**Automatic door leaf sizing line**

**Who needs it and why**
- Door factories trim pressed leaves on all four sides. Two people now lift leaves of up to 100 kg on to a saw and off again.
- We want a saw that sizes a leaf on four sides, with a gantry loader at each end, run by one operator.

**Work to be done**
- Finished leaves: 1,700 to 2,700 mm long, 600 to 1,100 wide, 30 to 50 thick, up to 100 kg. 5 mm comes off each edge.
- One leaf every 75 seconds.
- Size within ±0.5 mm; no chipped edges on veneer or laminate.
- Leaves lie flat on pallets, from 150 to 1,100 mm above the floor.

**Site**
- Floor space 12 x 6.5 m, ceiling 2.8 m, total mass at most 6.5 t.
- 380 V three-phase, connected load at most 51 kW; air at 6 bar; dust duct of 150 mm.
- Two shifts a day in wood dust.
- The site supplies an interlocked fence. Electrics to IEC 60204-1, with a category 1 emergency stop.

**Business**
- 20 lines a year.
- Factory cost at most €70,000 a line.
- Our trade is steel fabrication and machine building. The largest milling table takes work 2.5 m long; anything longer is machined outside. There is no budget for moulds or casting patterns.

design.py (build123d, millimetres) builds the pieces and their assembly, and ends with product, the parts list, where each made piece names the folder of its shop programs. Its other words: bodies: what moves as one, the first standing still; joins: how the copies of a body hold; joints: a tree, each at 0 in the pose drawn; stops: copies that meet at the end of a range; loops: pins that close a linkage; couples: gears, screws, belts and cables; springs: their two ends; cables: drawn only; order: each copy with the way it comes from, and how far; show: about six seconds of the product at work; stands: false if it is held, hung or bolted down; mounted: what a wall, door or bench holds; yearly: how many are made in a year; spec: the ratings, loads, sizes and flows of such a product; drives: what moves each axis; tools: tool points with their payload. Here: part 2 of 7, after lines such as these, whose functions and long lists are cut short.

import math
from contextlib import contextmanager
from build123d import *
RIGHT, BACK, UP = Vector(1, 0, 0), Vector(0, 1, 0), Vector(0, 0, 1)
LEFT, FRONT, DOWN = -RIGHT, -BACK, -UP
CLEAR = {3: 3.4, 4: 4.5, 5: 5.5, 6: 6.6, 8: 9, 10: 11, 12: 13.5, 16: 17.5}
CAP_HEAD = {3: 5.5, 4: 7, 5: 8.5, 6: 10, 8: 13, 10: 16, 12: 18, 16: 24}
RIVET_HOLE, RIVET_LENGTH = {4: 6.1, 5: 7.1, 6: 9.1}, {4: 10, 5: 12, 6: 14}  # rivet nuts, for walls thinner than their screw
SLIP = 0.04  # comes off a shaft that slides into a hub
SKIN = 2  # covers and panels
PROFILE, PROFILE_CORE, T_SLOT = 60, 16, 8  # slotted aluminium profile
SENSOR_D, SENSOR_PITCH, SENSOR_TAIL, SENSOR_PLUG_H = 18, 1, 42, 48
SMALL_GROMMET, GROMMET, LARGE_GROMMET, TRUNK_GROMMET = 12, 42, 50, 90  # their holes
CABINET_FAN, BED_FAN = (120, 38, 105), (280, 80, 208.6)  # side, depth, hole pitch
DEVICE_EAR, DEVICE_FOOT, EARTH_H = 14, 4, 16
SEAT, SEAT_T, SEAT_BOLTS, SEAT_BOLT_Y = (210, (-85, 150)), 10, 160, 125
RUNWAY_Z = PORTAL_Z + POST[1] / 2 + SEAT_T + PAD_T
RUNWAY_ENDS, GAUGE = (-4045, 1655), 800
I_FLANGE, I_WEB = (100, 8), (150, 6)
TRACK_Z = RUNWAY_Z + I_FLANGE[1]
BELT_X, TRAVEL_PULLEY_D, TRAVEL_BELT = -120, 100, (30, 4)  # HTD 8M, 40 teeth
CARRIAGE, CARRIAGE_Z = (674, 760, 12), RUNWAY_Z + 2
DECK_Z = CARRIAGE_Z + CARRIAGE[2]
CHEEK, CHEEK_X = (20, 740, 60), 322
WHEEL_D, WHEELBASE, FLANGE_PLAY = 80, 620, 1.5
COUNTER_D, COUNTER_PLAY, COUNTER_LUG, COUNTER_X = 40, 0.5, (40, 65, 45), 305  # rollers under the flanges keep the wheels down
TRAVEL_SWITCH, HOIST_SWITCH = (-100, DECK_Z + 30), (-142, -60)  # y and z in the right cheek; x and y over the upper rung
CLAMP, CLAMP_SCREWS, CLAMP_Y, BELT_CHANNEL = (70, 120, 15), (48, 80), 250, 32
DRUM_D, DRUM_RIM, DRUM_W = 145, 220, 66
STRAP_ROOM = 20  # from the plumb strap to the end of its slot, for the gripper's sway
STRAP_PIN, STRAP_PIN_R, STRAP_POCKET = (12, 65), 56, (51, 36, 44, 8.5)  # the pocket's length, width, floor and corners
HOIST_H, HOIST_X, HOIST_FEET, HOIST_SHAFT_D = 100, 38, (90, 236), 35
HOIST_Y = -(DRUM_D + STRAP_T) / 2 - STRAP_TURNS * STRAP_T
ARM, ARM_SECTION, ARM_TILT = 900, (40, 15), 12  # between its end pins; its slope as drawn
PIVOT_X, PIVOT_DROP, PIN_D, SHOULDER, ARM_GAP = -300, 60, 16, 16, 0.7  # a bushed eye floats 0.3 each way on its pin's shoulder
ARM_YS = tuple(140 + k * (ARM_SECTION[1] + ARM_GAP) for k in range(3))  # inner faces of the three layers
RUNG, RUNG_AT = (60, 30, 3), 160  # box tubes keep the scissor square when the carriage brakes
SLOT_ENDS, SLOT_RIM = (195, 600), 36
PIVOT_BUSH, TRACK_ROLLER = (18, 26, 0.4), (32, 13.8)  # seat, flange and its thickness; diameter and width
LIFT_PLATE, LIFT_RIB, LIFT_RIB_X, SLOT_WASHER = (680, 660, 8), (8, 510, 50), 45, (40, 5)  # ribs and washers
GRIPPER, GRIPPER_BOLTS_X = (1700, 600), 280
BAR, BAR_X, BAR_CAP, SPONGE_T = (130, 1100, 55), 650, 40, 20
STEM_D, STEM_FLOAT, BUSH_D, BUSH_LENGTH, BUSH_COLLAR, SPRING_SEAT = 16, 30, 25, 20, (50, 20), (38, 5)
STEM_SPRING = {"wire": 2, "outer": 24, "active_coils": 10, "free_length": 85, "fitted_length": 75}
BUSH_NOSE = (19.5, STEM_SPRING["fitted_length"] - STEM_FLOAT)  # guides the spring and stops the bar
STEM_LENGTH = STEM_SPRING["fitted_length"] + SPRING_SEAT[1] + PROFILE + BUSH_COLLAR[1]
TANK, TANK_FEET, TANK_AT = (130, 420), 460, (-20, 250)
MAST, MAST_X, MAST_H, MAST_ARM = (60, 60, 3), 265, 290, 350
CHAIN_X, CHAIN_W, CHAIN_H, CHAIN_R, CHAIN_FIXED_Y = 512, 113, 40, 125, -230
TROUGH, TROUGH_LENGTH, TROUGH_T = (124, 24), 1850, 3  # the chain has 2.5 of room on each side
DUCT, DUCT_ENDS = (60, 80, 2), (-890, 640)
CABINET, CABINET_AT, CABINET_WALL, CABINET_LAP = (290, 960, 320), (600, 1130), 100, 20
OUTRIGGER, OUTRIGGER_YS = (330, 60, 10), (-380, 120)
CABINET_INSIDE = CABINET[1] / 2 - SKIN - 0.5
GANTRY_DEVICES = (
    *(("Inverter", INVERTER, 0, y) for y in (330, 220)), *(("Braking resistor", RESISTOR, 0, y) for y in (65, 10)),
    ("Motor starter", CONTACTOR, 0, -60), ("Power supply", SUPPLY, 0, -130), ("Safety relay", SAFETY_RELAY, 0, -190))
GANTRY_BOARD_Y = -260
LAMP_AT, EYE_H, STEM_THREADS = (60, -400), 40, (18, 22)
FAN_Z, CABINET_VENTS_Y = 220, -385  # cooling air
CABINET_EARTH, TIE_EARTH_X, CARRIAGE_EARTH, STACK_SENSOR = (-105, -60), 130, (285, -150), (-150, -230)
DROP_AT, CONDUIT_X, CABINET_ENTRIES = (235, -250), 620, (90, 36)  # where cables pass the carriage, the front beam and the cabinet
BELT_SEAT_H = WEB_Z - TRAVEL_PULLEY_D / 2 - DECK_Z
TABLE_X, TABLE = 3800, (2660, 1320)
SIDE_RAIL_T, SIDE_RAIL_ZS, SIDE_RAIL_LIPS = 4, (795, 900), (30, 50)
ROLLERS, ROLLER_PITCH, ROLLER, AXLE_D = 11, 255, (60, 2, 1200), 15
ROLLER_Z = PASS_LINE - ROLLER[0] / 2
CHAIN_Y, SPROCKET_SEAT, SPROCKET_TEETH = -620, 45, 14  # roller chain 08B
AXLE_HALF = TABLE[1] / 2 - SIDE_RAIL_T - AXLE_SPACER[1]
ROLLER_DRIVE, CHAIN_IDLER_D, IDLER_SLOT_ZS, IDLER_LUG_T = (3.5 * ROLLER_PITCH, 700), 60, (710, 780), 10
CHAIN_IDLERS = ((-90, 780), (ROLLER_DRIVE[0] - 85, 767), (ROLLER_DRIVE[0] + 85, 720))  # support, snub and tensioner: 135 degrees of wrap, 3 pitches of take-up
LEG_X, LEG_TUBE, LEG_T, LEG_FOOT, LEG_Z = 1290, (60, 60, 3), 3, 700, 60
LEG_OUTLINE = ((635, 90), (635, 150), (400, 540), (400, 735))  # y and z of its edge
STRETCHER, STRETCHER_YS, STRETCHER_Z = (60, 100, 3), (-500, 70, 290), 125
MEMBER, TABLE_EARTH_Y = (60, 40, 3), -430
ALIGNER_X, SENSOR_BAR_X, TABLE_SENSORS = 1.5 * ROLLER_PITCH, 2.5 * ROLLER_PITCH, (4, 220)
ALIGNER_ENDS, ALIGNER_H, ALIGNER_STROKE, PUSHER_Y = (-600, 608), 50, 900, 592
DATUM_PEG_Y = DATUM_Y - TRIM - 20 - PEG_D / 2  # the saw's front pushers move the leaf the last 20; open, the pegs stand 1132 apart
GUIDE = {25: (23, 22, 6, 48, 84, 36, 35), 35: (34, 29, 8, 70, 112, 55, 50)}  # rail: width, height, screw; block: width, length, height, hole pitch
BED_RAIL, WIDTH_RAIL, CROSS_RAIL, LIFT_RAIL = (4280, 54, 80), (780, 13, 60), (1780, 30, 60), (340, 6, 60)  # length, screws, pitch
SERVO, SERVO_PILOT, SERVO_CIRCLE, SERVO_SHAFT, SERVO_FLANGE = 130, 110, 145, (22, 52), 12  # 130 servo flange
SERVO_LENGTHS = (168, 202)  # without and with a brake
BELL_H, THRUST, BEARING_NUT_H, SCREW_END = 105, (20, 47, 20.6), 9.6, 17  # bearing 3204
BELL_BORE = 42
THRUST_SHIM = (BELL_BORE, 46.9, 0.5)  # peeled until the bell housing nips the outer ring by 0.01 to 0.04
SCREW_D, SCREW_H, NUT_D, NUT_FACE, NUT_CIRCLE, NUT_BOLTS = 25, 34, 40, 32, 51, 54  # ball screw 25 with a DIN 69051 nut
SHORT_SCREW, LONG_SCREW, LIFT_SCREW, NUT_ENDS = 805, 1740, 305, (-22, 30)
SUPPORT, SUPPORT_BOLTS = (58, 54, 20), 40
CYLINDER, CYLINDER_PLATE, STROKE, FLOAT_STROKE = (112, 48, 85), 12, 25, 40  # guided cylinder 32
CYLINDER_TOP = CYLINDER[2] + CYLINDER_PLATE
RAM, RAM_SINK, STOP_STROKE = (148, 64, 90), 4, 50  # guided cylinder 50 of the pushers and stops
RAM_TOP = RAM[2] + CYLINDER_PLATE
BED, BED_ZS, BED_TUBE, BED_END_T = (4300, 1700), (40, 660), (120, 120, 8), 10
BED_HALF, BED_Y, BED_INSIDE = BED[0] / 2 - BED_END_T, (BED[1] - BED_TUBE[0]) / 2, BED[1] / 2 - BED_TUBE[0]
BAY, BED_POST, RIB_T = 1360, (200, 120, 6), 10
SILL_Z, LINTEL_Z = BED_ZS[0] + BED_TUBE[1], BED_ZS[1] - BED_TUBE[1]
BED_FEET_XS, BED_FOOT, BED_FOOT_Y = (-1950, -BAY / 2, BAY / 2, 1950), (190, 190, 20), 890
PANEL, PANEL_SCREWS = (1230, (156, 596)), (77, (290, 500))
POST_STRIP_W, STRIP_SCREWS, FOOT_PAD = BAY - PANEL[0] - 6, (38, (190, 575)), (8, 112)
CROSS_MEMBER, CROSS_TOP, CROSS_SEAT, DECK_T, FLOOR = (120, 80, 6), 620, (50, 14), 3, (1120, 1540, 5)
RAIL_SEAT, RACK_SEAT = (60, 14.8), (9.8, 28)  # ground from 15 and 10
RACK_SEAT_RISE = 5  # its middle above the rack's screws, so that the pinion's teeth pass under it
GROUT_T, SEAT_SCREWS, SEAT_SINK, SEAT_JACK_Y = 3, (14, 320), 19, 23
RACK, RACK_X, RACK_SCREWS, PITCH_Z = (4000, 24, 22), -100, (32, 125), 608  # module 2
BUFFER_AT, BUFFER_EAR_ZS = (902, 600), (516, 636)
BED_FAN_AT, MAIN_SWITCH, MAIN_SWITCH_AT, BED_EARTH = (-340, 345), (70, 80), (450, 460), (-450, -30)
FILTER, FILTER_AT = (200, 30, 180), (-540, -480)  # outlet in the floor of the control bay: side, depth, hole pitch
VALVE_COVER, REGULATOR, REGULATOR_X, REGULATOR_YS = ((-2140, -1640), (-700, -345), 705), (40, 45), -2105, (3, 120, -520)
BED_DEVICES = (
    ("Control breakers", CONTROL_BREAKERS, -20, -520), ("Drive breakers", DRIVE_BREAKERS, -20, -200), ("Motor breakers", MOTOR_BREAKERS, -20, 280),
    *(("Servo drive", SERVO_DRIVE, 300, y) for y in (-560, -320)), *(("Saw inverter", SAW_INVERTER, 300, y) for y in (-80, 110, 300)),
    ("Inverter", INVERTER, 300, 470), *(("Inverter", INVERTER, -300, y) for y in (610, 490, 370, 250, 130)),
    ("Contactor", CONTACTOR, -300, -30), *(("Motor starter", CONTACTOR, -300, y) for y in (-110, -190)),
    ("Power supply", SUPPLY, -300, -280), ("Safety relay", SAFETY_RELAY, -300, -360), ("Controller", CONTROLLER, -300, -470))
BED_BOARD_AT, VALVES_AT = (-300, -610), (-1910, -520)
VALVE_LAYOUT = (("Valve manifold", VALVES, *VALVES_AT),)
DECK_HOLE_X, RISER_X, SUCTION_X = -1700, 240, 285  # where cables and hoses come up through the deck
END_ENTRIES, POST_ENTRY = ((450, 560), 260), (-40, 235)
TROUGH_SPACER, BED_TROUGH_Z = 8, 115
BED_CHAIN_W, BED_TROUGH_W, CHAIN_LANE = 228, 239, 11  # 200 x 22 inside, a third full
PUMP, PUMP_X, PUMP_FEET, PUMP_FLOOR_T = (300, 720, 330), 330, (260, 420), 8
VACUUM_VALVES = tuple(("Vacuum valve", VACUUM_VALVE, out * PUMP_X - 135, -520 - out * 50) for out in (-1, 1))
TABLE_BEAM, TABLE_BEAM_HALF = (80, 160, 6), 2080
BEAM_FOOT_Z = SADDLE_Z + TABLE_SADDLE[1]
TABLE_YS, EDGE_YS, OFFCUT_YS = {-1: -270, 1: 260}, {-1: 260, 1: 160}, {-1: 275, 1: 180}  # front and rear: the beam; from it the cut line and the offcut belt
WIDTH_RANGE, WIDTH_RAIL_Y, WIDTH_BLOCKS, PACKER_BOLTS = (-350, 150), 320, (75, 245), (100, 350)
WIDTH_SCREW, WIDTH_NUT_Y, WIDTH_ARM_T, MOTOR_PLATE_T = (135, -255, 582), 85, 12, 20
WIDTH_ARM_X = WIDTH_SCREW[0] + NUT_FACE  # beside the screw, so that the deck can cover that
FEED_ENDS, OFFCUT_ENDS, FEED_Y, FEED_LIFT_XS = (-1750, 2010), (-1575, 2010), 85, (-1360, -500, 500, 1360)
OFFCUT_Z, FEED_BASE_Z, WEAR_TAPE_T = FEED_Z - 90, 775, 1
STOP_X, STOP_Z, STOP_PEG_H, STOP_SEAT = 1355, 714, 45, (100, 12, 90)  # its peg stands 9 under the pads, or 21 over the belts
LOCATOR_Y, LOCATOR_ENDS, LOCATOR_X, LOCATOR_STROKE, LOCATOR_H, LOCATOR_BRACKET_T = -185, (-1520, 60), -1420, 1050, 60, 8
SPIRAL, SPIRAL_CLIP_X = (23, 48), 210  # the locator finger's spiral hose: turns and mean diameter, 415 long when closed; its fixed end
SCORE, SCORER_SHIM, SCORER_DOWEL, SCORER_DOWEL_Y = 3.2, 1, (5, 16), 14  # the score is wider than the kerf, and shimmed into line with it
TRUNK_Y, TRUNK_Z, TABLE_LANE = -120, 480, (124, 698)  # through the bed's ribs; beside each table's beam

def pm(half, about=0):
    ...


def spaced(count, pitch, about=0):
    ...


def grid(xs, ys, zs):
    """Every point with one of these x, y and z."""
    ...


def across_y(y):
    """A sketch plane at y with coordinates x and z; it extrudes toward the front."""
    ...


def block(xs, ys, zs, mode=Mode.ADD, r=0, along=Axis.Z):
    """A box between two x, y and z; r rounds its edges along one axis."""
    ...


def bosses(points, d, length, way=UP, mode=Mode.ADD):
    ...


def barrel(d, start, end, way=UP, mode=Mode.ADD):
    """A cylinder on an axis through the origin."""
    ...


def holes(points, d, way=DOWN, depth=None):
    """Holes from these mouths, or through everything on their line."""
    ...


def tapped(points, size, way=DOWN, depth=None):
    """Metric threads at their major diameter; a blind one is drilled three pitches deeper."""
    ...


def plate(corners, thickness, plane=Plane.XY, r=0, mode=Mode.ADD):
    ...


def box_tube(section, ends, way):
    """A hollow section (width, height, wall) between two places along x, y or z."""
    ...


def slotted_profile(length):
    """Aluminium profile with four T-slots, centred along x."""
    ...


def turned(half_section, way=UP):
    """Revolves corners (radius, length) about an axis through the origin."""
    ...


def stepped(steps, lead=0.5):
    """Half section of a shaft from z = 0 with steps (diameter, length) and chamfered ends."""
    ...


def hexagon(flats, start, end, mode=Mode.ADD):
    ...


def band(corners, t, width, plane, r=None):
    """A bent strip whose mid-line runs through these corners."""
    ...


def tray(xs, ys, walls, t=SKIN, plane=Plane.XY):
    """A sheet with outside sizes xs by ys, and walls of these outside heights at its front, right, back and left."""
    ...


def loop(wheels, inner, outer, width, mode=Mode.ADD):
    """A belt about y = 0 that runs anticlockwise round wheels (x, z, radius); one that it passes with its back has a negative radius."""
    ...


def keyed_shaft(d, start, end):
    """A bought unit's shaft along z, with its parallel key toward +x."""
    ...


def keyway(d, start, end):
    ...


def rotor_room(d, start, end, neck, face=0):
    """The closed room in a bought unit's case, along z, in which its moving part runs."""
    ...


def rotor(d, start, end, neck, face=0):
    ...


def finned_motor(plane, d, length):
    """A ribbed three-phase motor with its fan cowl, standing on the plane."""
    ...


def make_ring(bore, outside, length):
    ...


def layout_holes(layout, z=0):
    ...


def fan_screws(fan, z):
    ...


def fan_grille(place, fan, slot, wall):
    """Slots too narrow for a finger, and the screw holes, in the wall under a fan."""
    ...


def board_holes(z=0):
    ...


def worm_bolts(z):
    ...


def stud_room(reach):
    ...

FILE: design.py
def make_travel_motor():
    with BuildPart() as motor:
        barrel(130, -55, 0)
        block(pm(75), (-72, 100), (-205, -55), r=22)
        barrel(110, -215, -205)
        finned_motor(Plane((-75, 30, -140), z_dir=LEFT), 175, 400)
        block((-260, -150), (100, 155), pm(50, -140), r=8, along=Axis.Y)
        rotor_room(60, -150, -60, 25)
        holes(worm_bolts(0), 8, depth=16)
    return motor.part


def make_travel_motor_shaft():
    with BuildPart() as shaft:
        rotor(60, -150, -60, 25, 12)
        barrel(25 - SLIP, 12, 60)
    return shaft.part


def make_chain_trough(width):
    with BuildPart() as trough:
        tray(pm(width / 2), (0, TROUGH_LENGTH), (0, TROUGH[1], 0, TROUGH[1]), TROUGH_T)
    return trough.part


def make_cable_chain(width):
    """The chain's rolling bend; its two straight runs stand among the cables."""
    inner, outer = pm(CHAIN_H / 2, CHAIN_R)
    with BuildPart() as chain:
        with BuildSketch(Plane.YZ):
            with Locations((outer, 0)):
                SlotCenterToCenter(2 * outer, 2 * outer)
                SlotCenterToCenter(2 * outer, 2 * inner, mode=Mode.SUBTRACT)
            Rectangle(2 * outer + 10, 3 * outer, mode=Mode.INTERSECT)
        extrude(amount=width / 2, both=True)
        chamfer([edge for side in chain.faces().filter_by(Axis.X) for edge in side.edges()], 3)
        block(pm(width / 2 - 14), pm(2 * outer), pm(2 * outer), Mode.SUBTRACT)
        with BuildSketch(Plane.YZ):
            for r in (inner + 6, outer - 7):
                with PolarLocations(r, 9, 90, 180, endpoint=True):
                    Rectangle(5, 22)
        extrude(amount=width / 2 - 10, both=True)
    return chain.part


def make_cable_duct():
    with BuildPart() as duct:
        box_tube(DUCT, DUCT_ENDS, BACK)
    return duct.part


def cabinet_bolts(y, z):
    return grid(pm(110), y, z)


def make_outrigger():
    with BuildPart() as bar:
        block((CABINET[0] / 2 - OUTRIGGER[0], CABINET[0] / 2), pm(OUTRIGGER[1] / 2), (-OUTRIGGER[2], 0))
        tapped(cabinet_bolts(0, 0), 8)
    return bar.part


def cabinet_screws(x):
    return grid(x, pm(CABINET[1] / 2 - 80), CABINET_WALL - CABINET_LAP / 2)


def cabinet_end_screws(y):
    return grid(pm(CABINET[0] / 2 - 25), y, CABINET_WALL - CABINET_LAP / 2)


def make_cabinet_base():
    with BuildPart() as base:
        tray(pm(CABINET[0] / 2 - SKIN), pm(CABINET_INSIDE), [CABINET_WALL] * 4, 3)
        holes(cabinet_bolts(OUTRIGGER_YS, 0), CLEAR[8])
        holes(layout_holes(GANTRY_DEVICES) + grid(*CABINET_EARTH, 0), RIVET_HOLE[5])
        tapped([p + BACK * GANTRY_BOARD_Y for p in board_holes()], 3)
        holes(cabinet_screws(CABINET[0] / 2), RIVET_HOLE[5], LEFT, 10)
        holes(cabinet_end_screws(-CABINET_INSIDE), RIVET_HOLE[5], BACK, 10)
        holes(grid(spaced(3, CABINET_ENTRIES[0]), 0, CABINET_ENTRIES[1]), LARGE_GROMMET, BACK)
        with BuildSketch(), Locations((0, CABINET_VENTS_Y)), GridLocations(90, 16, 2, 8):
            SlotOverall(80, 8)
        extrude(amount=3, mode=Mode.SUBTRACT)
    return base.part


def make_cabinet_hood():
    wall = CABINET[2] - CABINET_WALL + CABINET_LAP
    with BuildPart() as hood:
        tray(pm(CABINET[0] / 2), pm(CABINET[1] / 2 - SKIN), (0, wall, 0, wall), plane=Plane((0, 0, CABINET[2]), x_dir=RIGHT, z_dir=DOWN))
        holes(cabinet_screws(CABINET[0] / 2), CLEAR[5], LEFT, 10)
        holes(grid(*LAMP_AT, 0), 22.5)
    return hood.part


def cabinet_fan_place():
    return at((0, -SKIN / 2, FAN_Z), FRONT)


def make_cabinet_end(vented):
    with BuildPart() as end:
        block(pm(CABINET[0] / 2), pm(SKIN / 2), (CABINET_WALL - CABINET_LAP, CABINET[2]), r=2 * SKIN, along=Axis.Y)
        if vented:
            fan_grille(cabinet_fan_place(), CABINET_FAN, 8, SKIN)
        else:
            holes(cabinet_end_screws(0), CLEAR[5], BACK)
    return end.part


def make_signal_lamp():
    with BuildPart() as lamp:
        turned([(0, -25), (11, -25), (11, 0), (24, 0), (24, 12), (10, 20), (10, 80), (24, 85), (24, 155), (18, 162), (0, 162)])
    return lamp.part


# ---- Gantry: carriage and hoist

def clamp_screws(z):
    return grid(pm(CLAMP_SCREWS[0] / 2), pm(CLAMP_SCREWS[1] / 2), z)


def hoist_bolts(z):
    return grid(pm(HOIST_FEET[0] / 2, HOIST_X + 75), pm(HOIST_FEET[1] / 2, HOIST_Y), z)


def make_carriage_plate():
    with BuildPart() as deck:
        block(pm(CARRIAGE[0] / 2), pm(CARRIAGE[1] / 2), (0, CARRIAGE[2]), r=10)
        block(pm(DRUM_W / 2 + 4), (2 * HOIST_Y, STRAP_ROOM), (0, CARRIAGE[2]), Mode.SUBTRACT, r=6)
        tapped(hoist_bolts(0), 10)
        tapped([p + Vector(BELT_X, CLAMP_Y) for p in clamp_screws(0)], 8)
        holes(grid(*DROP_AT, 0), LARGE_GROMMET)
        tapped(grid(*CARRIAGE_EARTH, 0), 5)
        holes([spot(lug, p) for lug in counter_lugs() for p in counter_screws(-CARRIAGE_Z)], CLEAR[8])
        holes(grid(*HOIST_SWITCH, 0), SENSOR_D)
    return deck.part


def make_carriage_cheek(switch):
    with BuildPart() as cheek:
        block(pm(CHEEK[0] / 2), pm(CHEEK[1] / 2), (0, CHEEK[2]))
        tapped(grid(0, pm(WHEELBASE / 2), TRACK_Z + WHEEL_D / 2 - DECK_Z), 16, RIGHT)
        if switch:
            holes(grid(0, TRAVEL_SWITCH[0], TRAVEL_SWITCH[1] - DECK_Z), SENSOR_D, RIGHT)
    return cheek.part


def counter_lugs():
    """One under each wheel; x points outward."""
    return [Pos(side * COUNTER_X, y, CARRIAGE_Z) * facing(side) for side in (-1, 1) for y in pm(WHEELBASE / 2)]


def counter_screws(z):
    return grid(-8, pm(22), z)


def counter_hub():
    return at((COUNTER_LUG[0] / 2, 0, RUNWAY_Z - CARRIAGE_Z - COUNTER_PLAY - COUNTER_D / 2), RIGHT)


def make_counter_lug():
    width, length, height = COUNTER_LUG
    with BuildPart() as lug:
        block(pm(width / 2), pm(length / 2), (-height, 0))
        tapped([counter_hub().position], 16, RIGHT)
        tapped(counter_screws(0), 8, depth=16)
    return lug.part


def make_counter_roller():
    with BuildPart() as roller:
        barrel(COUNTER_D, 7, 52)
        stud_room(46)
    return roller.part


def make_wheel():
    guide = (GAUGE - I_FLANGE[0]) / 2 - CHEEK_X - CHEEK[0] / 2 - FLANGE_PLAY
    with BuildPart() as wheel:
        turned([(0, 7), (WHEEL_D / 2 + 8, 7), (WHEEL_D / 2 + 8, guide), (WHEEL_D / 2, guide), (WHEEL_D / 2, 52), (0, 52)])
        stud_room(46)
    return wheel.part


def make_belt_seat():
    with BuildPart() as seat:
        block(pm(CLAMP[0] / 2), pm(CLAMP[1] / 2), (0, BELT_SEAT_H))
        block(pm(BELT_CHANNEL / 2), pm(CLAMP[1] / 2), (BELT_SEAT_H - TRAVEL_BELT[1], BELT_SEAT_H), Mode.SUBTRACT)
        holes(clamp_screws(0), CLEAR[8])
    return seat.part


def make_belt_clamp():
    with BuildPart() as clamp:
        block(pm(CLAMP[0] / 2), pm(CLAMP[1] / 2), (0, CLAMP[2]))  # its teeth and the belt's are not drawn
        holes(clamp_screws(0), CLEAR[8])
    return clamp.part


def make_chain_mast():
    with BuildPart() as mast:
        box_tube(MAST, (0, MAST_H), UP)
        holes(grid(0, MAST[1] / 2, 40), 7, FRONT, 10)  # vent
    return mast.part


def make_chain_arm():
    with BuildPart() as arm:
        box_tube(MAST, (0, MAST_ARM), RIGHT)
    return arm.part


def make_hoist_motor():
    with BuildPart() as motor:
        block(pm(HOIST_H), (-HOIST_H, 80), (-150, 0), r=14)
        block(pm(HOIST_FEET[1] / 2 + 15), (-HOIST_H, 14 - HOIST_H), (-140, -10))
        finned_motor(Plane((0, 80, -85), z_dir=BACK), 175, 175)
        block((60, 125), (100, 190), pm(45, -85), r=8, along=Axis.X)
        rotor_room(60, -110, -20, HOIST_SHAFT_D + 10)
        holes(grid(pm(HOIST_FEET[1] / 2), 14 - HOIST_H, pm(HOIST_FEET[0] / 2, -75)), CLEAR[10], FRONT, 14)
    return motor.part


def make_hoist_shaft():
    with BuildPart() as shaft:
        rotor(60, -110, -20, HOIST_SHAFT_D + 10, HOIST_X - DRUM_W / 2)
        keyed_shaft(HOIST_SHAFT_D, HOIST_X - DRUM_W / 2, HOIST_X + DRUM_W / 2 - 1)
        holes(grid(0, 0, HOIST_X + DRUM_W / 2 - 1), 10, depth=24)
    return shaft.part


def make_hoist_drum():
    """The strap's sewn eye lies in a pocket under its turns, on a pin through both rims."""
    core, rim, bore = DRUM_D / 2, DRUM_RIM / 2, HOIST_SHAFT_D / 2
    length, width, floor, corner = STRAP_POCKET
    with BuildPart() as drum:
        turned([(bore + 1, 0), (rim, 0), (rim, 7), (core, 7), (core, DRUM_W - 7), (rim, DRUM_W - 7), (rim, DRUM_W), (bore, DRUM_W), (bore, 1)])
        keyway(HOIST_SHAFT_D, 0, DRUM_W)
        block(pm(width / 2), (floor, rim), pm(length / 2, DRUM_W / 2), Mode.SUBTRACT, corner, Axis.Y)
        holes(grid(0, STRAP_PIN_R, 0), STRAP_PIN[0])
    return drum.part


def make_scissor_arm(pin_hole):
    """The first hole is tapped for a shoulder screw; the others are tapped too, or reamed for a bush."""
    with BuildPart() as arm:
        with BuildSketch(Plane.XZ):
            with Locations((ARM / 2, 0)):
                SlotCenterToCenter(ARM, ARM_SECTION[0])
        extrude(amount=ARM_SECTION[1] / 2, both=True)
        tapped(grid(0, 0, 0), 12, BACK)
        holes(grid((ARM / 2, ARM), 0, 0), pin_hole, BACK)
    return arm.part


def make_rung(layer):
    with BuildPart() as rung:
        box_tube(RUNG, pm(ARM_YS[layer]), BACK)
        holes(grid(0, 0, -RUNG[1] / 2), 3.5, UP, 8)  # vent
    return rung.part


def make_pivot_lug():
    with BuildPart() as lug:
        plate([(10, PIVOT_DROP), (10, 40), (-24, 12), (-24, -12), (-12, -24), (12, -24), (80, PIVOT_DROP)], ARM_SECTION[1], across_y(ARM_SECTION[1] / 2))
        holes(grid(0, 0, 0), PIVOT_BUSH[0], BACK)
    return lug.part


def make_slot_track():
    near, far = SLOT_ENDS
    edge = (GAUGE - SEAT[0]) / 2 - 10
    with BuildPart() as track:
        with BuildSketch(Plane.XZ):
            Polygon((near - 90, PIVOT_DROP), (near - SLOT_RIM, -SLOT_RIM), (far + SLOT_RIM, -SLOT_RIM), (far + SLOT_RIM, SLOT_RIM), (edge, 40), (edge, PIVOT_DROP), align=None)
            with Locations(((near + far) / 2, 0)):
                SlotCenterToCenter(far - near, TRACK_ROLLER[0] + 0.5, mode=Mode.SUBTRACT)
        extrude(amount=ARM_SECTION[1] / 2, both=True)
    return track.part


def make_shoulder_screw():
    with BuildPart() as screw:
        barrel(24, 0, 11)
        barrel(PIN_D - 0.05, -SHOULDER, 0)
        barrel(12, -SHOULDER - 18, -SHOULDER)
        hexagon(8, 5, 11, Mode.SUBTRACT)
    return screw.part


def make_pivot_bush():
    """Its flange lies between two arms."""
    seat, flange, thickness = PIVOT_BUSH
    with BuildPart() as bush:
        barrel(seat + 0.06, 0, ARM_SECTION[1])
        barrel(flange, -thickness, 0)
        Hole(PIN_D / 2)
    return bush.part


# ---- Gantry: gripper

def gripper_bolts(z):
    return grid(pm(GRIPPER_BOLTS_X), pm(GRIPPER[1] / 2), z)


def tank_bolts(z):
    return grid(pm(TANK_FEET / 2), 0, z)


def make_lift_plate():
    length, width, thickness = LIFT_PLATE
    with BuildPart() as lift:
        with BuildSketch():
            RectangleRounded(length, width, 15)
            with GridLocations(330, 0, 2, 1):
                RectangleRounded(200, 200, 30, mode=Mode.SUBTRACT)
        extrude(amount=-thickness)
        Hole(CLEAR[12] / 2)
        holes(grid(*STACK_SENSOR, 0), SENSOR_D)
        tapped(gripper_bolts(0) + [p + Vector(*TANK_AT) for p in tank_bolts(0)], 8)
    return lift.part


def make_lift_rib():
    with BuildPart() as rib:
        block(pm(LIFT_RIB[0] / 2), pm(LIFT_RIB[1] / 2), (-LIFT_RIB[2], 0))
    return rib.part


def make_strap_eye():
    with BuildPart() as eye:
        block(pm(36), pm(10), (0, EYE_H), r=8, along=Axis.Y)
        block(pm(26), pm(10), (16, EYE_H - 12), Mode.SUBTRACT)
        barrel(12, -24, 0)
    return eye.part


def make_vacuum_tank():
    d, length = TANK
    with BuildPart() as tank:
        bosses(grid(-length / 2, 0, d / 2 + 4), d, length, RIGHT)
        fillet(tank.edges().filter_by(GeomType.CIRCLE), 35)
        block(pm(TANK_FEET / 2 + 15), pm(20), (0, 8))
        holes(tank_bolts(0), CLEAR[8])
    return tank.part


def make_gripper_rail():
    with BuildPart() as rail:
        slotted_profile(GRIPPER[0])
        holes(grid((*pm(GRIPPER_BOLTS_X), *pm((GRIPPER[0] - PROFILE) / 2)), 0, 0), CLEAR[8])
        holes(grid(pm(BAR_X), 0, 0), BUSH_D)
    return rail.part


def make_gripper_end():
    with BuildPart() as end:
        slotted_profile(GRIPPER[1] + PROFILE)
        holes(grid(pm(GRIPPER[1] / 2), 0, 0), CLEAR[8])
    return end.part


def bush_shank():
    """Pressed into a reamed hole, with a lead-in; spring and nut keep both bushes on their collars."""
    r = BUSH_D / 2 + 0.045
    return [(STEM_D / 2, -BUSH_LENGTH), (r - 1, -BUSH_LENGTH), (r, 2 - BUSH_LENGTH), (r, 0)]


def make_stem_bush():
    collar, high = BUSH_COLLAR
    with BuildPart() as bush:
        turned([*bush_shank(), (collar / 2, 0), (collar / 2, high - 2), (collar / 2 - 2, high), (STEM_D / 2, high)])
    return bush.part


def make_stop_bush():
    (seat, high), (nose, length) = SPRING_SEAT, BUSH_NOSE
    with BuildPart() as bush:
        turned([*bush_shank(), (seat / 2, 0), (seat / 2, high), (nose / 2, high), (nose / 2, high + length), (STEM_D / 2, high + length)])
    return bush.part


def make_stem():
    with BuildPart() as stem:
        turned(stepped(((12, STEM_THREADS[0] - 4), (9.4, 4), (STEM_D - 0.4, STEM_LENGTH), (9.4, 4), (12, STEM_THREADS[1] - 4)), 1.2))
    return stem.part


def make_stem_spring():
    return make_ring(STEM_SPRING["outer"] - 2 * STEM_SPRING["wire"], STEM_SPRING["outer"], STEM_SPRING["fitted_length"])


def bar_cap_screws(y):
    return grid(pm(45), y, -BAR[2] / 2)


def make_sponge_bar():
    width, length, height = BAR
    with BuildPart() as bar:
        block(pm(width / 2), pm(length / 2), (-height, 0), r=6, along=Axis.Y)
        with Locations(*grid(pm(42), 0, 0)):
            Box(T_SLOT, length, 10, mode=Mode.SUBTRACT)
        holes(grid(0, pm(GRIPPER[1] / 2), 0), 12, depth=22)
        for end in (-1, 1):
            holes(bar_cap_screws(end * length / 2), 5, FRONT * end, 12)
    return bar.part


def make_bar_cap():
    width, length, height = BAR
    with BuildPart() as cap:
        block(pm(width / 2 + 2), (length / 2, length / 2 + BAR_CAP), (-height, 8), r=6, along=Axis.Y)
        holes(grid(0, length / 2 + BAR_CAP, -height / 2), 26, FRONT, 15)  # exhaust
        holes(bar_cap_screws(0), CLEAR[5], BACK)
        holes(bar_cap_screws(length / 2 + BAR_CAP), 10, FRONT, 8)
    return cap.part


def make_sponge():
    width, length, height = BAR
    with BuildPart() as sponge:
        with BuildSketch(Plane.XY.offset(-height)):
            Rectangle(width, length)
            with GridLocations(0, 90, 1, 12):
                Rectangle(80, 40, mode=Mode.SUBTRACT)
        extrude(amount=-SPONGE_T)
    return sponge.part


# ---- Roller table

def roller_axes(y):
    return grid(spaced(ROLLERS, ROLLER_PITCH), y, ROLLER_Z)


def make_side_rail():
    y, (low, high), half = -TABLE[1] / 2, SIDE_RAIL_ZS, SIDE_RAIL_T / 2
    with BuildPart() as rail:
        band([(y + SIDE_RAIL_LIPS[1], high - half), (y + half, high - half), (y + half, low + half), (y + SIDE_RAIL_LIPS[0], low + half)], SIDE_RAIL_T, TABLE[0], Plane.YZ.offset(-TABLE[0] / 2))
        holes(roller_axes(y), CLEAR[8], BACK)
    return rail.part


def make_leg_foot():
    with BuildPart() as foot:
        box_tube(LEG_TUBE, pm(LEG_FOOT), BACK)
        tapped(grid(0, pm(LEG_FOOT - 30), 0), 16)
    return foot.part


def make_leg_head():
    with BuildPart() as head:
        box_tube(LEG_TUBE, pm(TABLE[1] / 2), BACK)
    return head.part


def make_leg_plate():
    (y0, z0), *middle, (y1, z1) = [(y + 5, z) for y, z in LEG_OUTLINE]
    half = [(y0, z0 - 20), *middle, (y1, z1 + 20)]
    with BuildPart() as leg:
        plate(half + [(-y, z) for y, z in reversed(half)], LEG_T, Plane.YZ.offset(-LEG_T / 2))
        holes(grid(0, -200, z0 + 15), 7, RIGHT)  # vent
    return leg.part


def make_leg_edge():
    with BuildPart() as edge:
        band(LEG_OUTLINE, LEG_T, LEG_TUBE[0], Plane.YZ.offset(-LEG_TUBE[0] / 2))
    return edge.part


def make_stretcher():
    with BuildPart() as stretcher:
        box_tube(STRETCHER, pm(LEG_X - LEG_TUBE[0] / 2 - LEG_T), RIGHT)
        holes(grid(0, 0, -STRETCHER[1] / 2), 7, UP, 10)  # vent
    return stretcher.part


def make_levelling_foot():
    with BuildPart() as foot:
        turned([(0, 0), (35, 0), (35, 8), (14, 11), (8, 11), (8, 108), (0, 108)])
        hexagon(24, 10, 18)
    return foot.part


def aligner_screws(z):
    return grid(pm(19), (ALIGNER_ENDS[0] + 12, ALIGNER_ENDS[1] - 12), z)


def table_sensors(z):
    return grid(0, spaced(*TABLE_SENSORS), z)


def roller_motor_screws(z):
    return grid(0, (CHAIN_Y + 55, CHAIN_Y + 125), z)


def make_member(mouths, d, depth=None):
    with BuildPart() as member:
        box_tube(MEMBER, pm(TABLE[1] / 2 - 12), BACK)
        holes(mouths, d, depth=depth)
    return member.part


def make_motor_member():
    """The screws' heads pass the upper wall and bear on the lower one."""
    with BuildPart() as member:
        box_tube(MEMBER, pm(TABLE[1] / 2 - 12), BACK)
        holes(roller_motor_screws(0), CLEAR[8])
        holes(roller_motor_screws(MEMBER[1] / 2), 15, depth=10)
        holes(grid(0, TABLE_EARTH_Y, MEMBER[1] / 2), RIVET_HOLE[5], depth=10)
    return member.part


def make_member_end():
    with BuildPart() as end:
        plate([(-80, 0), (-70, -35), (-45, -55), (45, -55), (70, -35), (80, 0)], 4, Plane.XZ)
    return end.part


def make_chain_idler_lug():
    low, high = (z - SIDE_RAIL_ZS[0] for z in IDLER_SLOT_ZS)
    with BuildPart() as lug:
        with BuildSketch(Plane.XZ):
            Polygon((-45, 0), (-34, low - 8), (-18, low - 24), (18, low - 24), (34, low - 8), (45, 0), align=None)
            with Locations((0, (high + low) / 2)):
                SlotCenterToCenter(high - low, CLEAR[16], rotation=90, mode=Mode.SUBTRACT)  # tensions the chain
        extrude(amount=IDLER_LUG_T)
    return lug.part


def make_chain_idler():
    with BuildPart() as idler:
        barrel(CHAIN_IDLER_D, 12.5, 32)
        stud_room(28)
    return idler.part


def sprocket(z):
    """Teeth between two shoulders for the chain's side plates."""
    barrel(SPROCKET_SEAT, z - 8, z + 8)
    with BuildSketch(Plane.XY.offset(z), mode=Mode.PRIVATE) as teeth:
        Circle(31)
        with PolarLocations(28.5, SPROCKET_TEETH):
            Circle(4.4, mode=Mode.SUBTRACT)
    extrude(teeth.sketch, 3.5, both=True)


def make_roller_tube():
    return make_ring(ROLLER[0] - 2 * ROLLER[1], ROLLER[0], ROLLER[2])


def make_roller_axle():
    with BuildPart() as axle:
        barrel(AXLE_D, *pm(AXLE_HALF))
        for end in (-1, 1):
            tapped(grid(0, 0, end * AXLE_HALF), 8, DOWN * end, 16)
    return axle.part


def make_roller_cap(driven):
    end, r = ROLLER[2] / 2, ROLLER[0] / 2 - ROLLER[1] + 0.04
    with BuildPart() as cap:
        turned([(0, end - 28), (r - 1, end - 28), (r, end - 26), (r, end), (ROLLER[0] / 2, end), (ROLLER[0] / 2, end + 4), (0, end + 4)])
        if driven:
            barrel(40, end, -CHAIN_Y)
            sprocket(-CHAIN_Y)
        holes(grid(0, 0, end), 22.1)
        barrel(30.1, end - 16.05, end - 4.95, mode=Mode.SUBTRACT)
    return cap.part


def make_roller_race():
    end = ROLLER[2] / 2
    with BuildPart() as race:
        barrel(22, end - 20, AXLE_HALF)
        barrel(30, end - 16, end - 5)
        holes(grid(0, 0, end), AXLE_D + 0.05)
    return race.part


def make_roller_chain():
    """Drawn as a smooth channel."""
    seat, end = SPROCKET_SEAT / 2, (ROLLERS - 1) * ROLLER_PITCH / 2
    support, snub, tensioner = ((x, z, -CHAIN_IDLER_D / 2 - 12) for x, z in CHAIN_IDLERS)
    wheels = [(-end, ROLLER_Z, seat), support, snub, (*ROLLER_DRIVE, seat), tensioner, (end, ROLLER_Z, seat)]
    with BuildPart() as chain:
        loop(wheels, 0, 12, 13)
        loop(wheels, -1, 9.5, 8, Mode.SUBTRACT)
        with Locations(*[axis + Vector(x, 0, seat) for axis in roller_axes(0)[1:-1] for x in pm(4)]):  # the link that lies on each sprocket
            Box(2, 13, 4, mode=Mode.SUBTRACT)
    return chain.part


def make_drive_sprocket():
    with BuildPart() as wheel:
        barrel(40, 10, 35)
        sprocket(35)
        Hole(10)
        keyway(20, 10, 43)
        holes(grid(-20, 0, 18), 8, RIGHT, 12)
    return wheel.part


def roller_motor_holes(y):
    return grid(0, y, (-20, -90))

def make_roller_motor():
    with BuildPart() as motor:
        block(pm(55), pm(55), (-110, 0), r=12)
        finned_motor(Plane((55, 0, -60), z_dir=RIGHT), 130, 210)
        rotor_room(44, -80, -20, 25)
        for side in (-1, 1):
            holes(roller_motor_holes(side * 55), 8, FRONT * side, 18)
    return motor.part


def make_roller_motor_shaft():
    with BuildPart() as shaft:
        rotor(44, -80, -20, 25, 10)
        keyed_shaft(20, 10, 43)
    return shaft.part


def make_aligner():
    front, rear = ALIGNER_ENDS
    room = (PUSHER_Y - 120 - ALIGNER_STROKE, PUSHER_Y - 40)
    with BuildPart() as cylinder:
        block(pm(23), ALIGNER_ENDS, (0, 44), r=5, along=Axis.Y)
        for ends in ((front, front + 72), (rear - 38, rear)):
            block(pm(28), ends, (0, ALIGNER_H))
        holes(grid(0, room[0], 21), 32.1, BACK, room[1] - room[0])
        block(pm(4.05), room, (21, 44), Mode.SUBTRACT)
        holes(aligner_screws(0), CLEAR[6])
        holes(aligner_screws(ALIGNER_H), 11, depth=6)
        holes(grid(0, DATUM_PEG_Y, ALIGNER_H), 10, depth=20)
    return cylinder.part


def make_aligner_slider():
    with BuildPart() as slider:
        bosses(grid(0, PUSHER_Y - 120, 21), 32, 80, BACK)
        block(pm(4), pm(30, PUSHER_Y - 80), (21, 50))
        block(pm(35), pm(55, PUSHER_Y - 80), (44.1, 70))
        block(pm(13), (PUSHER_Y - 30, PUSHER_Y + 16), (52, 70))
        holes(grid(0, PUSHER_Y, 70), 10)
    return slider.part


# ---- Guides, screws, servos and cylinders

def rail_screws(rail, z):
    return grid(spaced(*rail[1:]), 0, z)


def rail_section(size, length, play=0, mode=Mode.ADD):
    width, height = GUIDE[size][:2]
    half = [(width / 2, 0), (width / 2, 0.3 * height), (width / 2 - 3, 0.45 * height), (width / 2 - 3, 0.6 * height), (width / 2, 0.75 * height), (width / 2, height + play)]
    plate([(y + play, z) for y, z in half] + [(-y - play, z) for y, z in reversed(half)], length, Plane.YZ.offset(-length / 2), mode=mode)


def rail_floor(size):
    """Height of the face under a rail screw's head."""
    return GUIDE[size][1] - 1.5 * GUIDE[size][2]


def make_rail(size, sizes):
    screw = GUIDE[size][2]
    with BuildPart() as rail:
        rail_section(size, sizes[0])
        holes(rail_screws(sizes, 0), CLEAR[screw])
        holes(rail_screws(sizes, rail_floor(size)), CAP_HEAD[screw] + 1, UP, size)
    return rail.part


def block_screws(size, z, centres=((0, 0),)):
    half = GUIDE[size][6] / 2
    return [point for x, y in centres for point in grid(pm(half, x), pm(half, y), z)]


def make_guide_block(size):
    _, _, screw, width, length, height, _ = GUIDE[size]
    with BuildPart() as carriage:
        block(pm(length / 2 - 13), pm(width / 2), (6, height))
        block(pm(length / 2), pm(width / 2 - 1), (6, height - 1))
        rail_section(size, length, 0.03, Mode.SUBTRACT)
        holes(block_screws(size, height), screw, depth=2 * screw - 0.5)
    return carriage.part


def servo_bolts(z):
    half = SERVO_CIRCLE / 2 * math.cos(math.radians(45))
    return grid(pm(half), pm(half), z)


def make_servo(length):
    with BuildPart() as servo:
        block(pm(SERVO / 2), pm(SERVO / 2), (25 - length, 0), r=8)
        with Locations(*grid(pm(SERVO / 2), pm(SERVO / 2), -SERVO_FLANGE)):
            Box(46, 46, length, align=(Align.CENTER, Align.CENTER, Align.MAX), mode=Mode.SUBTRACT)
        barrel(100, -length, 25 - length)
        barrel(SERVO_PILOT - SLIP, 0, 5)
        bosses(grid(40, 0, (-50, 45 - length)), 28, 50, RIGHT)  # power and encoder sockets
        rotor_room(60, -110, -25, 25, 5)
        holes(servo_bolts(0), CLEAR[8])
    return servo.part


def make_servo_rotor():
    with BuildPart() as shaft:
        rotor(60, -110, -25, 25, 6)
        barrel(SERVO_SHAFT[0] - SLIP, 6, SERVO_SHAFT[1])
    return shaft.part


def make_bell_housing():
    with BuildPart() as bell:
        block(pm(SERVO / 2), pm(SERVO / 2), (0, BELL_H))
        Hole(BELL_BORE / 2)
        barrel(THRUST[1], 0, THRUST[2] + THRUST_SHIM[2], mode=Mode.SUBTRACT)
        barrel(SERVO_PILOT, BELL_H - 6, BELL_H, mode=Mode.SUBTRACT)
        holes(servo_bolts(0), CLEAR[8] + 0.5)
        holes(grid(SERVO / 2, 0, (37, 77)), 14, LEFT, SERVO / 2)  # a key reaches the coupling's screws here
    return bell.part


def make_inner_ring(bore, outside, width):
    with BuildPart() as ring:
        barrel(bore + 7, 0, width)
        barrel((bore + outside) / 2 + 2, width / 4, 3 * width / 4)
        Hole(bore / 2)
    return ring.part


def raceway(bore, outside, width):
    holes(grid(0, 0, 0), bore + 9)
    barrel((bore + outside) / 2 + 2.06, width / 4 - 0.03, 3 * width / 4 + 0.03, mode=Mode.SUBTRACT)


def make_outer_ring(bore, outside, width):
    with BuildPart() as ring:
        barrel(outside, 0, width)
        raceway(bore, outside, width)
    return ring.part


def make_bearing_nut():
    with BuildPart() as nut:
        turned([(10, 0), (13, 0), (16, 2), (16, BEARING_NUT_H), (10, BEARING_NUT_H)])
        with PolarLocations(16, 4):
            Box(4, 4, 3 * BEARING_NUT_H, mode=Mode.SUBTRACT)
    return nut.part


def make_servo_coupling():
    with BuildPart() as coupling:
        turned([(SCREW_END / 2, 0), (20, 0), (20, 55), (SERVO_SHAFT[0] / 2, 55), (SERVO_SHAFT[0] / 2, 21), (SCREW_END / 2, 21)])
        for ends in ((0, 19), (36, 55)):
            block(pm(0.75), (0, 20), ends, Mode.SUBTRACT)
    return coupling.part


def make_ball_screw(length, tail):
    steps = ((15.01, tail), (SCREW_D, length), (THRUST[0] + 0.01, THRUST[2]), (20, BEARING_NUT_H), (SCREW_END - SLIP, 20))  # both bearing seats k5
    with BuildPart() as screw:
        turned([(r, z - length - tail) for r, z in stepped(steps)])
    return screw.part


def nut_screws(z):
    half = NUT_CIRCLE / 2 * math.cos(math.radians(45))
    return grid(pm(half), pm(half), z)


def make_ball_nut():
    with BuildPart() as nut:
        barrel(NUT_D - 0.1, *NUT_ENDS)
        block(pm(24), pm(30), (20, NUT_ENDS[1]), r=6)
        Hole(SCREW_D / 2 + 0.04)
        holes(nut_screws(NUT_ENDS[1]), CLEAR[6], depth=10)
    return nut.part


def make_stop_collar():
    with BuildPart() as collar:
        barrel(38, 0, 12)
        Hole(SCREW_D / 2)
        block(pm(0.75), (0, 19), (0, 12), Mode.SUBTRACT)
    return collar.part


def make_nut_bracket():
    with BuildPart() as bracket:
        block((-26, NUT_FACE), pm(34), pm(20))
        Hole(NUT_D / 2)
        tapped(nut_screws(20), 6, depth=12)
        tapped(grid(NUT_FACE, pm(NUT_BOLTS / 2), 0), 8, LEFT, 16)
    return bracket.part


def support_bolts(x):
    return grid(x, pm(SUPPORT_BOLTS / 2), SUPPORT[2] / 2)


def make_screw_support():
    with BuildPart() as support:
        block((-SCREW_H, SUPPORT[0] - SCREW_H), pm(SUPPORT[1] / 2), (0, SUPPORT[2]))
        raceway(15, 35, SUPPORT[2])
        holes(support_bolts(0), CLEAR[6], RIGHT)
    return support.part


def cylinder_side_screws(y):
    return grid(pm(22), y, 55)


def cylinder_plate_screws(z):
    return grid(pm(48), 0, z)


def make_cylinder(stroke):
    length, width, height = CYLINDER
    with BuildPart() as body:
        block(pm(length / 2), pm(width / 2), (0, height), r=3)
        rotor_room(32, 8, 28 + stroke, 16, height)
        holes(grid(pm(35), 0, height), 12.1, depth=height - 5)
        holes(cylinder_side_screws(0), CLEAR[6], BACK)
    return body.part


def make_cylinder_rod():
    length, width, height = CYLINDER
    with BuildPart() as rod:
        block(pm(length / 2 - 1), pm(width / 2 - 2), (height, CYLINDER_TOP), r=3)
        rotor(32, 8, 28, 16, height)
        bosses(grid(pm(35), 0, 8), 12, height - 8)
        holes(cylinder_plate_screws(CYLINDER_TOP), 6)
        holes(grid(pm(48), pm(SCORER_DOWEL_Y), 0), SCORER_DOWEL[0])
    return rod.part


def ram_side_screws(y):
    return grid(pm(33), y, (25, 65))


def ram_end_screws(z):
    return grid(pm(33), pm(20), z)


def make_ram(stroke):
    length, width, height = RAM
    with BuildPart() as body:
        block(pm(length / 2), pm(width / 2), (0, height), r=3)
        rotor_room(50, 8, 28 + stroke, 20, height)
        holes(grid(pm(55), 0, height), 25.1, depth=height - 5)
        holes(ram_side_screws(0), CLEAR[8], BACK)
        holes(ram_side_screws(width / 2), 14, FRONT, RAM_SINK)
        holes(ram_end_screws(0), 8, UP, 16)
    return body.part


def make_ram_rod():
    length, width, height = RAM
    with BuildPart() as rod:
        block(pm(length / 2 - 1), pm(width / 2 - 2), (height, RAM_TOP), r=3)
        rotor(50, 8, 28, 20, height)
        bosses(grid(pm(55), 0, 8), 25, height - 8)
        holes(ram_end_screws(RAM_TOP), 8, depth=CYLINDER_PLATE)
        holes(grid(0, 0, RAM_TOP), 10, depth=14)
    return rod.part


# ---- Saw bed

def seat_screws(y, z):
    return grid(spaced(*SEAT_SCREWS), y, z)


def make_bed_beam(upper):
    with BuildPart() as beam:
        box_tube(BED_TUBE, pm(BED_HALF), RIGHT)
        holes(grid(BAY / 4, 0, -BED_TUBE[1] / 2), 9, UP, 12)  # vent
        if upper:
            holes(seat_screws(0, BED_TUBE[1] / 2), 8, depth=12)
            holes([p + Vector(x, 0, -LINTEL_Z - BED_TUBE[1] / 2) for x in spaced(4, BAY) for p in strip_screws(-BED_TUBE[0] / 2)[1::2]], 6, BACK, 12)
    return beam.part


def make_bed_post(entry):
    with BuildPart() as post:
        box_tube(BED_POST, (SILL_Z, LINTEL_Z), UP)
        holes(grid(pm(PANEL_SCREWS[0]), -BED_POST[1] / 2, PANEL_SCREWS[1]) + strip_screws(-BED_POST[1] / 2)[::2], 6, BACK, 10)
        if entry:
            holes(grid(POST_ENTRY[0], 0, POST_ENTRY[1]), GROMMET, BACK)
    return post.part


def bed_fan_place(end):
    return at((-end * BED_END_T / 2, *BED_FAN_AT), LEFT * end)


def main_switch_place():
    return at((BED_END_T / 2, *MAIN_SWITCH_AT), RIGHT)


def main_switch_screws(z):
    return grid(pm(24), pm(24), z)


def make_bed_end(side):
    y, z = BUFFER_AT
    with BuildPart() as end:
        block(pm(BED_END_T / 2), pm(BED[1] / 2), BED_ZS, r=16, along=Axis.X)
        block(pm(BED_END_T / 2), pm(y + 35), BUFFER_EAR_ZS, r=16, along=Axis.X)
        tapped(grid(0, pm(y), z), 8, RIGHT)
        fan_grille(bed_fan_place(side), BED_FAN, 10, BED_END_T)
        holes(grid(0, *END_ENTRIES), TRUNK_GROMMET, RIGHT)
        if side < 0:
            holes([spot(main_switch_place(), p) for p in main_switch_screws(0)], CLEAR[4], RIGHT)
            holes([main_switch_place().position], 14, RIGHT)
    return end.part


def make_main_switch():
    with BuildPart() as switch:
        block(pm(MAIN_SWITCH[0] / 2), pm(MAIN_SWITCH[0] / 2), (0, MAIN_SWITCH[1]), r=4)
        block(pm(3.05), pm(3.05), (0, 20), Mode.SUBTRACT)
        holes(main_switch_screws(0), 4, UP, 12)
    return switch.part


def make_main_handle():
    with BuildPart() as handle:
        block(pm(33), pm(33), (-BED_END_T - 3, -BED_END_T), r=5)
        barrel(50, -BED_END_T - 12, -BED_END_T)
        block(pm(6), pm(24), (-BED_END_T - 28, -BED_END_T), r=3)
        block(pm(3), pm(3), (-BED_END_T, 16))
        holes(main_switch_screws(0), CLEAR[4])
    return handle.part


def trunk_holes(x):
    return grid(x, (TRUNK_Y, END_ENTRIES[0][0]), TRUNK_Z)


def make_bed_rib(closed):
    """The closed one shuts the control bay off from the cutting zone."""
    with BuildPart() as rib:
        block(pm(RIB_T / 2), pm(BED_INSIDE), (SILL_Z - 100, CROSS_TOP))
        if closed:
            holes(trunk_holes(0), TRUNK_GROMMET, RIGHT)
        else:
            for y in pm(340):
                block(pm(RIB_T), pm(290, y), (SILL_Z + 20, CROSS_TOP - 110), Mode.SUBTRACT, 60, Axis.X)
    return rib.part


def make_trough_spacer():
    with BuildPart() as spacer:
        block((-BED_TROUGH_W / 2 - TROUGH_SPACER, -BED_TROUGH_W / 2), (0, TROUGH_LENGTH), (0, 25))
    return spacer.part


def make_bed_foot():
    with BuildPart() as foot:
        block(pm(BED_FOOT[0] / 2), (-40, BED_FOOT[1] - 40), (-BED_FOOT[2], 0), r=10)
        tapped(grid(0, 0, 0), 16)
    return foot.part


def make_foot_pad():
    """Stiffens a front foot against the sill."""
    with BuildPart() as pad:
        block(pm(BED_FOOT[0] / 2), (-FOOT_PAD[0], 0), (0, FOOT_PAD[1]))
    return pad.part


def deck_screws(xs, z):
    return grid(xs, pm(BED_INSIDE - 40), z)


def make_cross_member():
    with BuildPart() as member:
        box_tube(CROSS_MEMBER, pm(BED_INSIDE), BACK)
        holes(deck_screws(pm(42), CROSS_MEMBER[1] / 2), 6, depth=10)
    return member.part


def locator_screws(xs, z):
    return grid(xs, pm(22, LOCATOR_Y), z)


def packer_bolts(z):
    return grid(0, tuple(TABLE_YS[-1] - y for y in PACKER_BOLTS), z)


def make_cross_seat():
    with BuildPart() as seat:
        block(pm(CROSS_SEAT[0] / 2), pm(BED_INSIDE - 15), (0, CROSS_SEAT[1]))
        tapped(grid(0, spaced(*WIDTH_RAIL[1:], WIDTH_RAIL_Y), 0) + locator_screws(0, 0), 6)
        tapped(packer_bolts(0), 10)
    return seat.part


def make_seat(width, height, sizes, screw, shift=0):
    """A flat for a rail or rack. The bridge's are milled after welding; a rack's holes are marked from the levelled rail."""
    with BuildPart() as seat:
        block(pm(sizes[0] / 2), pm(width / 2, shift), (0, height))
        tapped(rail_screws(sizes, height), screw, depth=None if height < 20 else 16)
    return seat.part


def make_rack_seat():
    return make_seat(RACK_SEAT[1], RACK_SEAT[0], (RACK[0], *RACK_SCREWS), 6, RACK_SEAT_RISE)


def make_rail_seat():
    # No machine here takes the whole bed, so the ground seats are levelled on it by jack screws after welding, and grouted
    with BuildPart() as seat:
        add(make_seat(*RAIL_SEAT, BED_RAIL, 8))
        with Locations(*seat_screws(0, RAIL_SEAT[1])):
            CounterSinkHole(CLEAR[8] / 2, SEAT_SINK / 2, counter_sink_angle=90)
        tapped(seat_screws(pm(SEAT_JACK_Y), 0), 6)
    return seat.part


def make_seat_grout():
    with BuildPart() as grout:
        block(pm(BED_RAIL[0] / 2), pm(RAIL_SEAT[0] / 2), (0, GROUT_T))
        holes(seat_screws((0, *pm(SEAT_JACK_Y)), 0), CLEAR[8])
    return grout.part


def make_rack():
    """Drawn to its pitch line, without teeth."""
    length, width, height = RACK
    with BuildPart() as rack:
        block(pm(length / 2), (9 - height, 9), (0, width))
        holes(grid(spaced(*RACK_SCREWS), 0, 0), CLEAR[6])
        holes(grid(spaced(*RACK_SCREWS), 0, width), 11, depth=7)
    return rack.part


def panel_screws(y):
    return grid(pm(BAY / 2 - PANEL_SCREWS[0]), y, PANEL_SCREWS[1])


def make_bed_panel():
    with BuildPart() as panel:
        block(pm(PANEL[0] / 2), (-SKIN, 0), PANEL[1], r=5, along=Axis.Y)
        holes(panel_screws(0), CLEAR[6], BACK)
    return panel.part


def strip_screws(y):
    return grid(pm(STRIP_SCREWS[0]), y, STRIP_SCREWS[1])


def make_post_strip(entry):
    """Covers a post between two panels."""
    with BuildPart() as cover:
        block(pm(POST_STRIP_W / 2), (-SKIN, 0), PANEL[1], r=5, along=Axis.Y)
        holes(strip_screws(0), CLEAR[6], BACK)
        if entry:
            block((-POST_STRIP_W, POST_ENTRY[0] + GROMMET / 2 + 6), pm(SKIN), pm(GROMMET / 2 + 6, POST_ENTRY[1]), Mode.SUBTRACT, 20, Axis.Y)
    return cover.part


def pump_bolts(z):
    return grid(pm(PUMP_FEET[0] / 2), pm(PUMP_FEET[1] / 2), z)


def make_control_floor():
    """It reaches from rib to rib; the bay's seams and cable holes are sealed with mastic."""
    with BuildPart() as floor:
        block(pm(FLOOR[0] / 2), pm(FLOOR[1] / 2), (0, FLOOR[2]))
        block(pm((BAY - RIB_T) / 2 - 1), pm(BED_INSIDE - 1), (0, FLOOR[2]))
        block(*(pm(FILTER[0] / 2 - 25, middle) for middle in FILTER_AT), (0, FLOOR[2]), Mode.SUBTRACT, 10)
        tapped(layout_holes(BED_DEVICES) + grid(*BED_EARTH, 0) + [p + Vector(*FILTER_AT) for p in fan_screws(FILTER, 0)], 5)
        tapped([p + Vector(*BED_BOARD_AT) for p in board_holes()], 3)
    return floor.part


def make_floor_strip():
    """Closes the control bay between its outer rib and the bed's end."""
    with BuildPart() as filler:
        block((-BED_HALF, -1.5 * BAY - RIB_T / 2), pm(BED_INSIDE - 1), (0, FLOOR[2]))
    return filler.part


def make_outlet_filter():
    side, depth, _ = FILTER
    with BuildPart() as outlet:
        block(pm(side / 2), pm(side / 2), (0, DEVICE_FOOT), r=6)
        block(pm(side / 2 - 20), pm(side / 2 - 20), (0, depth), r=6)
        with Locations(*grid(0, spaced(10, 14), 0)):  # the mat behind the slats is not drawn
            Box(side - 56, 8, 3 * depth, mode=Mode.SUBTRACT)
        holes(fan_screws(FILTER, 0), CLEAR[5])
    return outlet.part


def make_pump_floor():
    with BuildPart() as floor:
        block(pm(FLOOR[0] / 2), pm(FLOOR[1] / 2), (0, PUMP_FLOOR_T))
        tapped(layout_holes(VACUUM_VALVES), 5)
        tapped([p + RIGHT * x for x in pm(PUMP_X) for p in pump_bolts(0)], 8)
    return floor.part


def make_vacuum_pump():
    width, length, height = PUMP
    with BuildPart() as pump:
        block(pm(width / 2), pm(PUMP_FEET[1] / 2 + 25), (0, 14))
        block(pm(width / 2 - 35), (-length / 2, 0), (14, height), r=35, along=Axis.Y)
        finned_motor(Plane((0, 0, height / 2), z_dir=BACK), 225, length / 2)
        holes(pump_bolts(0), CLEAR[8])
    return pump.part


def valve_cover_screws(z):
    (x0, x1), (y0, y1), _ = VALVE_COVER
    return grid((x0 + 40, x1 - 40), (y0 - 15, y1 + 15), z)


def make_deck(start, end):
    with BuildPart() as deck:
        block((start, end), pm(BED_INSIDE - 2), (0, DECK_T), r=5)
        holes(deck_screws(tuple(x for middle in spaced(3, BAY) for x in pm(42, middle) if start < x < end), 0), CLEAR[6])
        if start < WIDTH_SCREW[0] < end:
            near, far = (TABLE_YS[1] + end for end in WIDTH_RANGE)
            block(pm(80, WIDTH_SCREW[0]), (WIDTH_SCREW[1] - BELL_H - SERVO_LENGTHS[0] - 5, WIDTH_SCREW[1] + MOTOR_PLATE_T + 3), (0, DECK_T), Mode.SUBTRACT, 3)
            block((WIDTH_ARM_X - 3, WIDTH_ARM_X + WIDTH_ARM_T + 3), (near - 20, far + WIDTH_NUT_Y + 30), (0, DECK_T), Mode.SUBTRACT, 3)
            block((RISER_X - 15, SUCTION_X + 15), (TABLE_YS[-1] - TABLE_LANE[0] - 25, far + TABLE_LANE[0] + 25), (0, DECK_T), Mode.SUBTRACT, 15)
        if start < VALVES_AT[0] < end:
            holes(valve_cover_screws(0) + layout_holes(VALVE_LAYOUT), RIVET_HOLE[5])
            holes(grid(DECK_HOLE_X, VALVES_AT[1], 0), LARGE_GROMMET)
    return deck.part


def make_valve_cover():
    (x0, x1), (y0, y1), top = VALVE_COVER
    low, high = CROSS_TOP + DECK_T + SKIN / 2, top - SKIN / 2
    with BuildPart() as cover:
        band([(y0 - 25, low), (y0, low), (y0, high), (y1, high), (y1, low), (y1 + 25, low)], SKIN, x1 - x0, Plane.YZ.offset(x0))
        holes(valve_cover_screws(low), CLEAR[5])
        holes(regulator_seats(), 22.5)
    return cover.part


def regulator_seats():
    return grid(REGULATOR_X, spaced(*REGULATOR_YS), VALVE_COVER[2] - SKIN)


def make_regulator():
    side, height = REGULATOR
    with BuildPart() as regulator:
        block(pm(side / 2), pm(side / 2), (-height, 0), r=5)
        turned([(0, 0), (11, 0), (11, 10), (10, 10), (10, 34), (8, 36), (0, 36)])
    return regulator.part


def make_width_motor_plate():
    with BuildPart() as mount:
        block(pm(WIDTH_SCREW[0] - CROSS_MEMBER[0] / 2), pm(70), (-MOTOR_PLATE_T, 0))
        Hole(19)
        tapped(servo_bolts(0), 8)
    return mount.part


def make_support_shelf():
    with BuildPart() as shelf:
        block((CROSS_MEMBER[0] / 2 - WIDTH_SCREW[0], -SCREW_H), pm(30), pm(20, SUPPORT[2] / 2))
        tapped(support_bolts(-SCREW_H), 6, LEFT, 12)
    return shelf.part


def width_nut_bolts():
    return grid(WIDTH_ARM_X + WIDTH_ARM_T, WIDTH_NUT_Y, pm(NUT_BOLTS / 2, WIDTH_SCREW[2]))


def make_width_arm():
    """Takes the screw's thrust on edge; it is tacked under the beam while bolted to the nut."""
    (near, far), (low, high) = pm(24, WIDTH_NUT_Y), pm(45, WIDTH_SCREW[2])
    with BuildPart() as arm:
        plate([(-28, BEAM_FOOT_Z), (-28, BEAM_FOOT_Z - 20), (near, low), (far, low), (far, high), (28, BEAM_FOOT_Z)], WIDTH_ARM_T, Plane.YZ.offset(WIDTH_ARM_X))
        holes(width_nut_bolts(), CLEAR[8], LEFT)
    return arm.part


# ---- Vacuum tables and belts

def pad_screws(length, z):
    return grid(pm(length / 2 - 50), 0, z)


def belt_lifts(out):
    """Where the four cylinders under a feed belt stand, from its table's beam."""
    return [Pos(sum(FEED_ENDS) / 2 + x, out * (TABLE_BEAM[0] + CYLINDER[1]) / 2, FEED_BASE_Z - STROKE - CYLINDER_TOP) for x in FEED_LIFT_XS]


def spiral_clip():
    """On the front beam's inner face, from that beam."""
    return at((SPIRAL_CLIP_X, TABLE_BEAM[0] / 2, STOP_Z + 15), BACK)
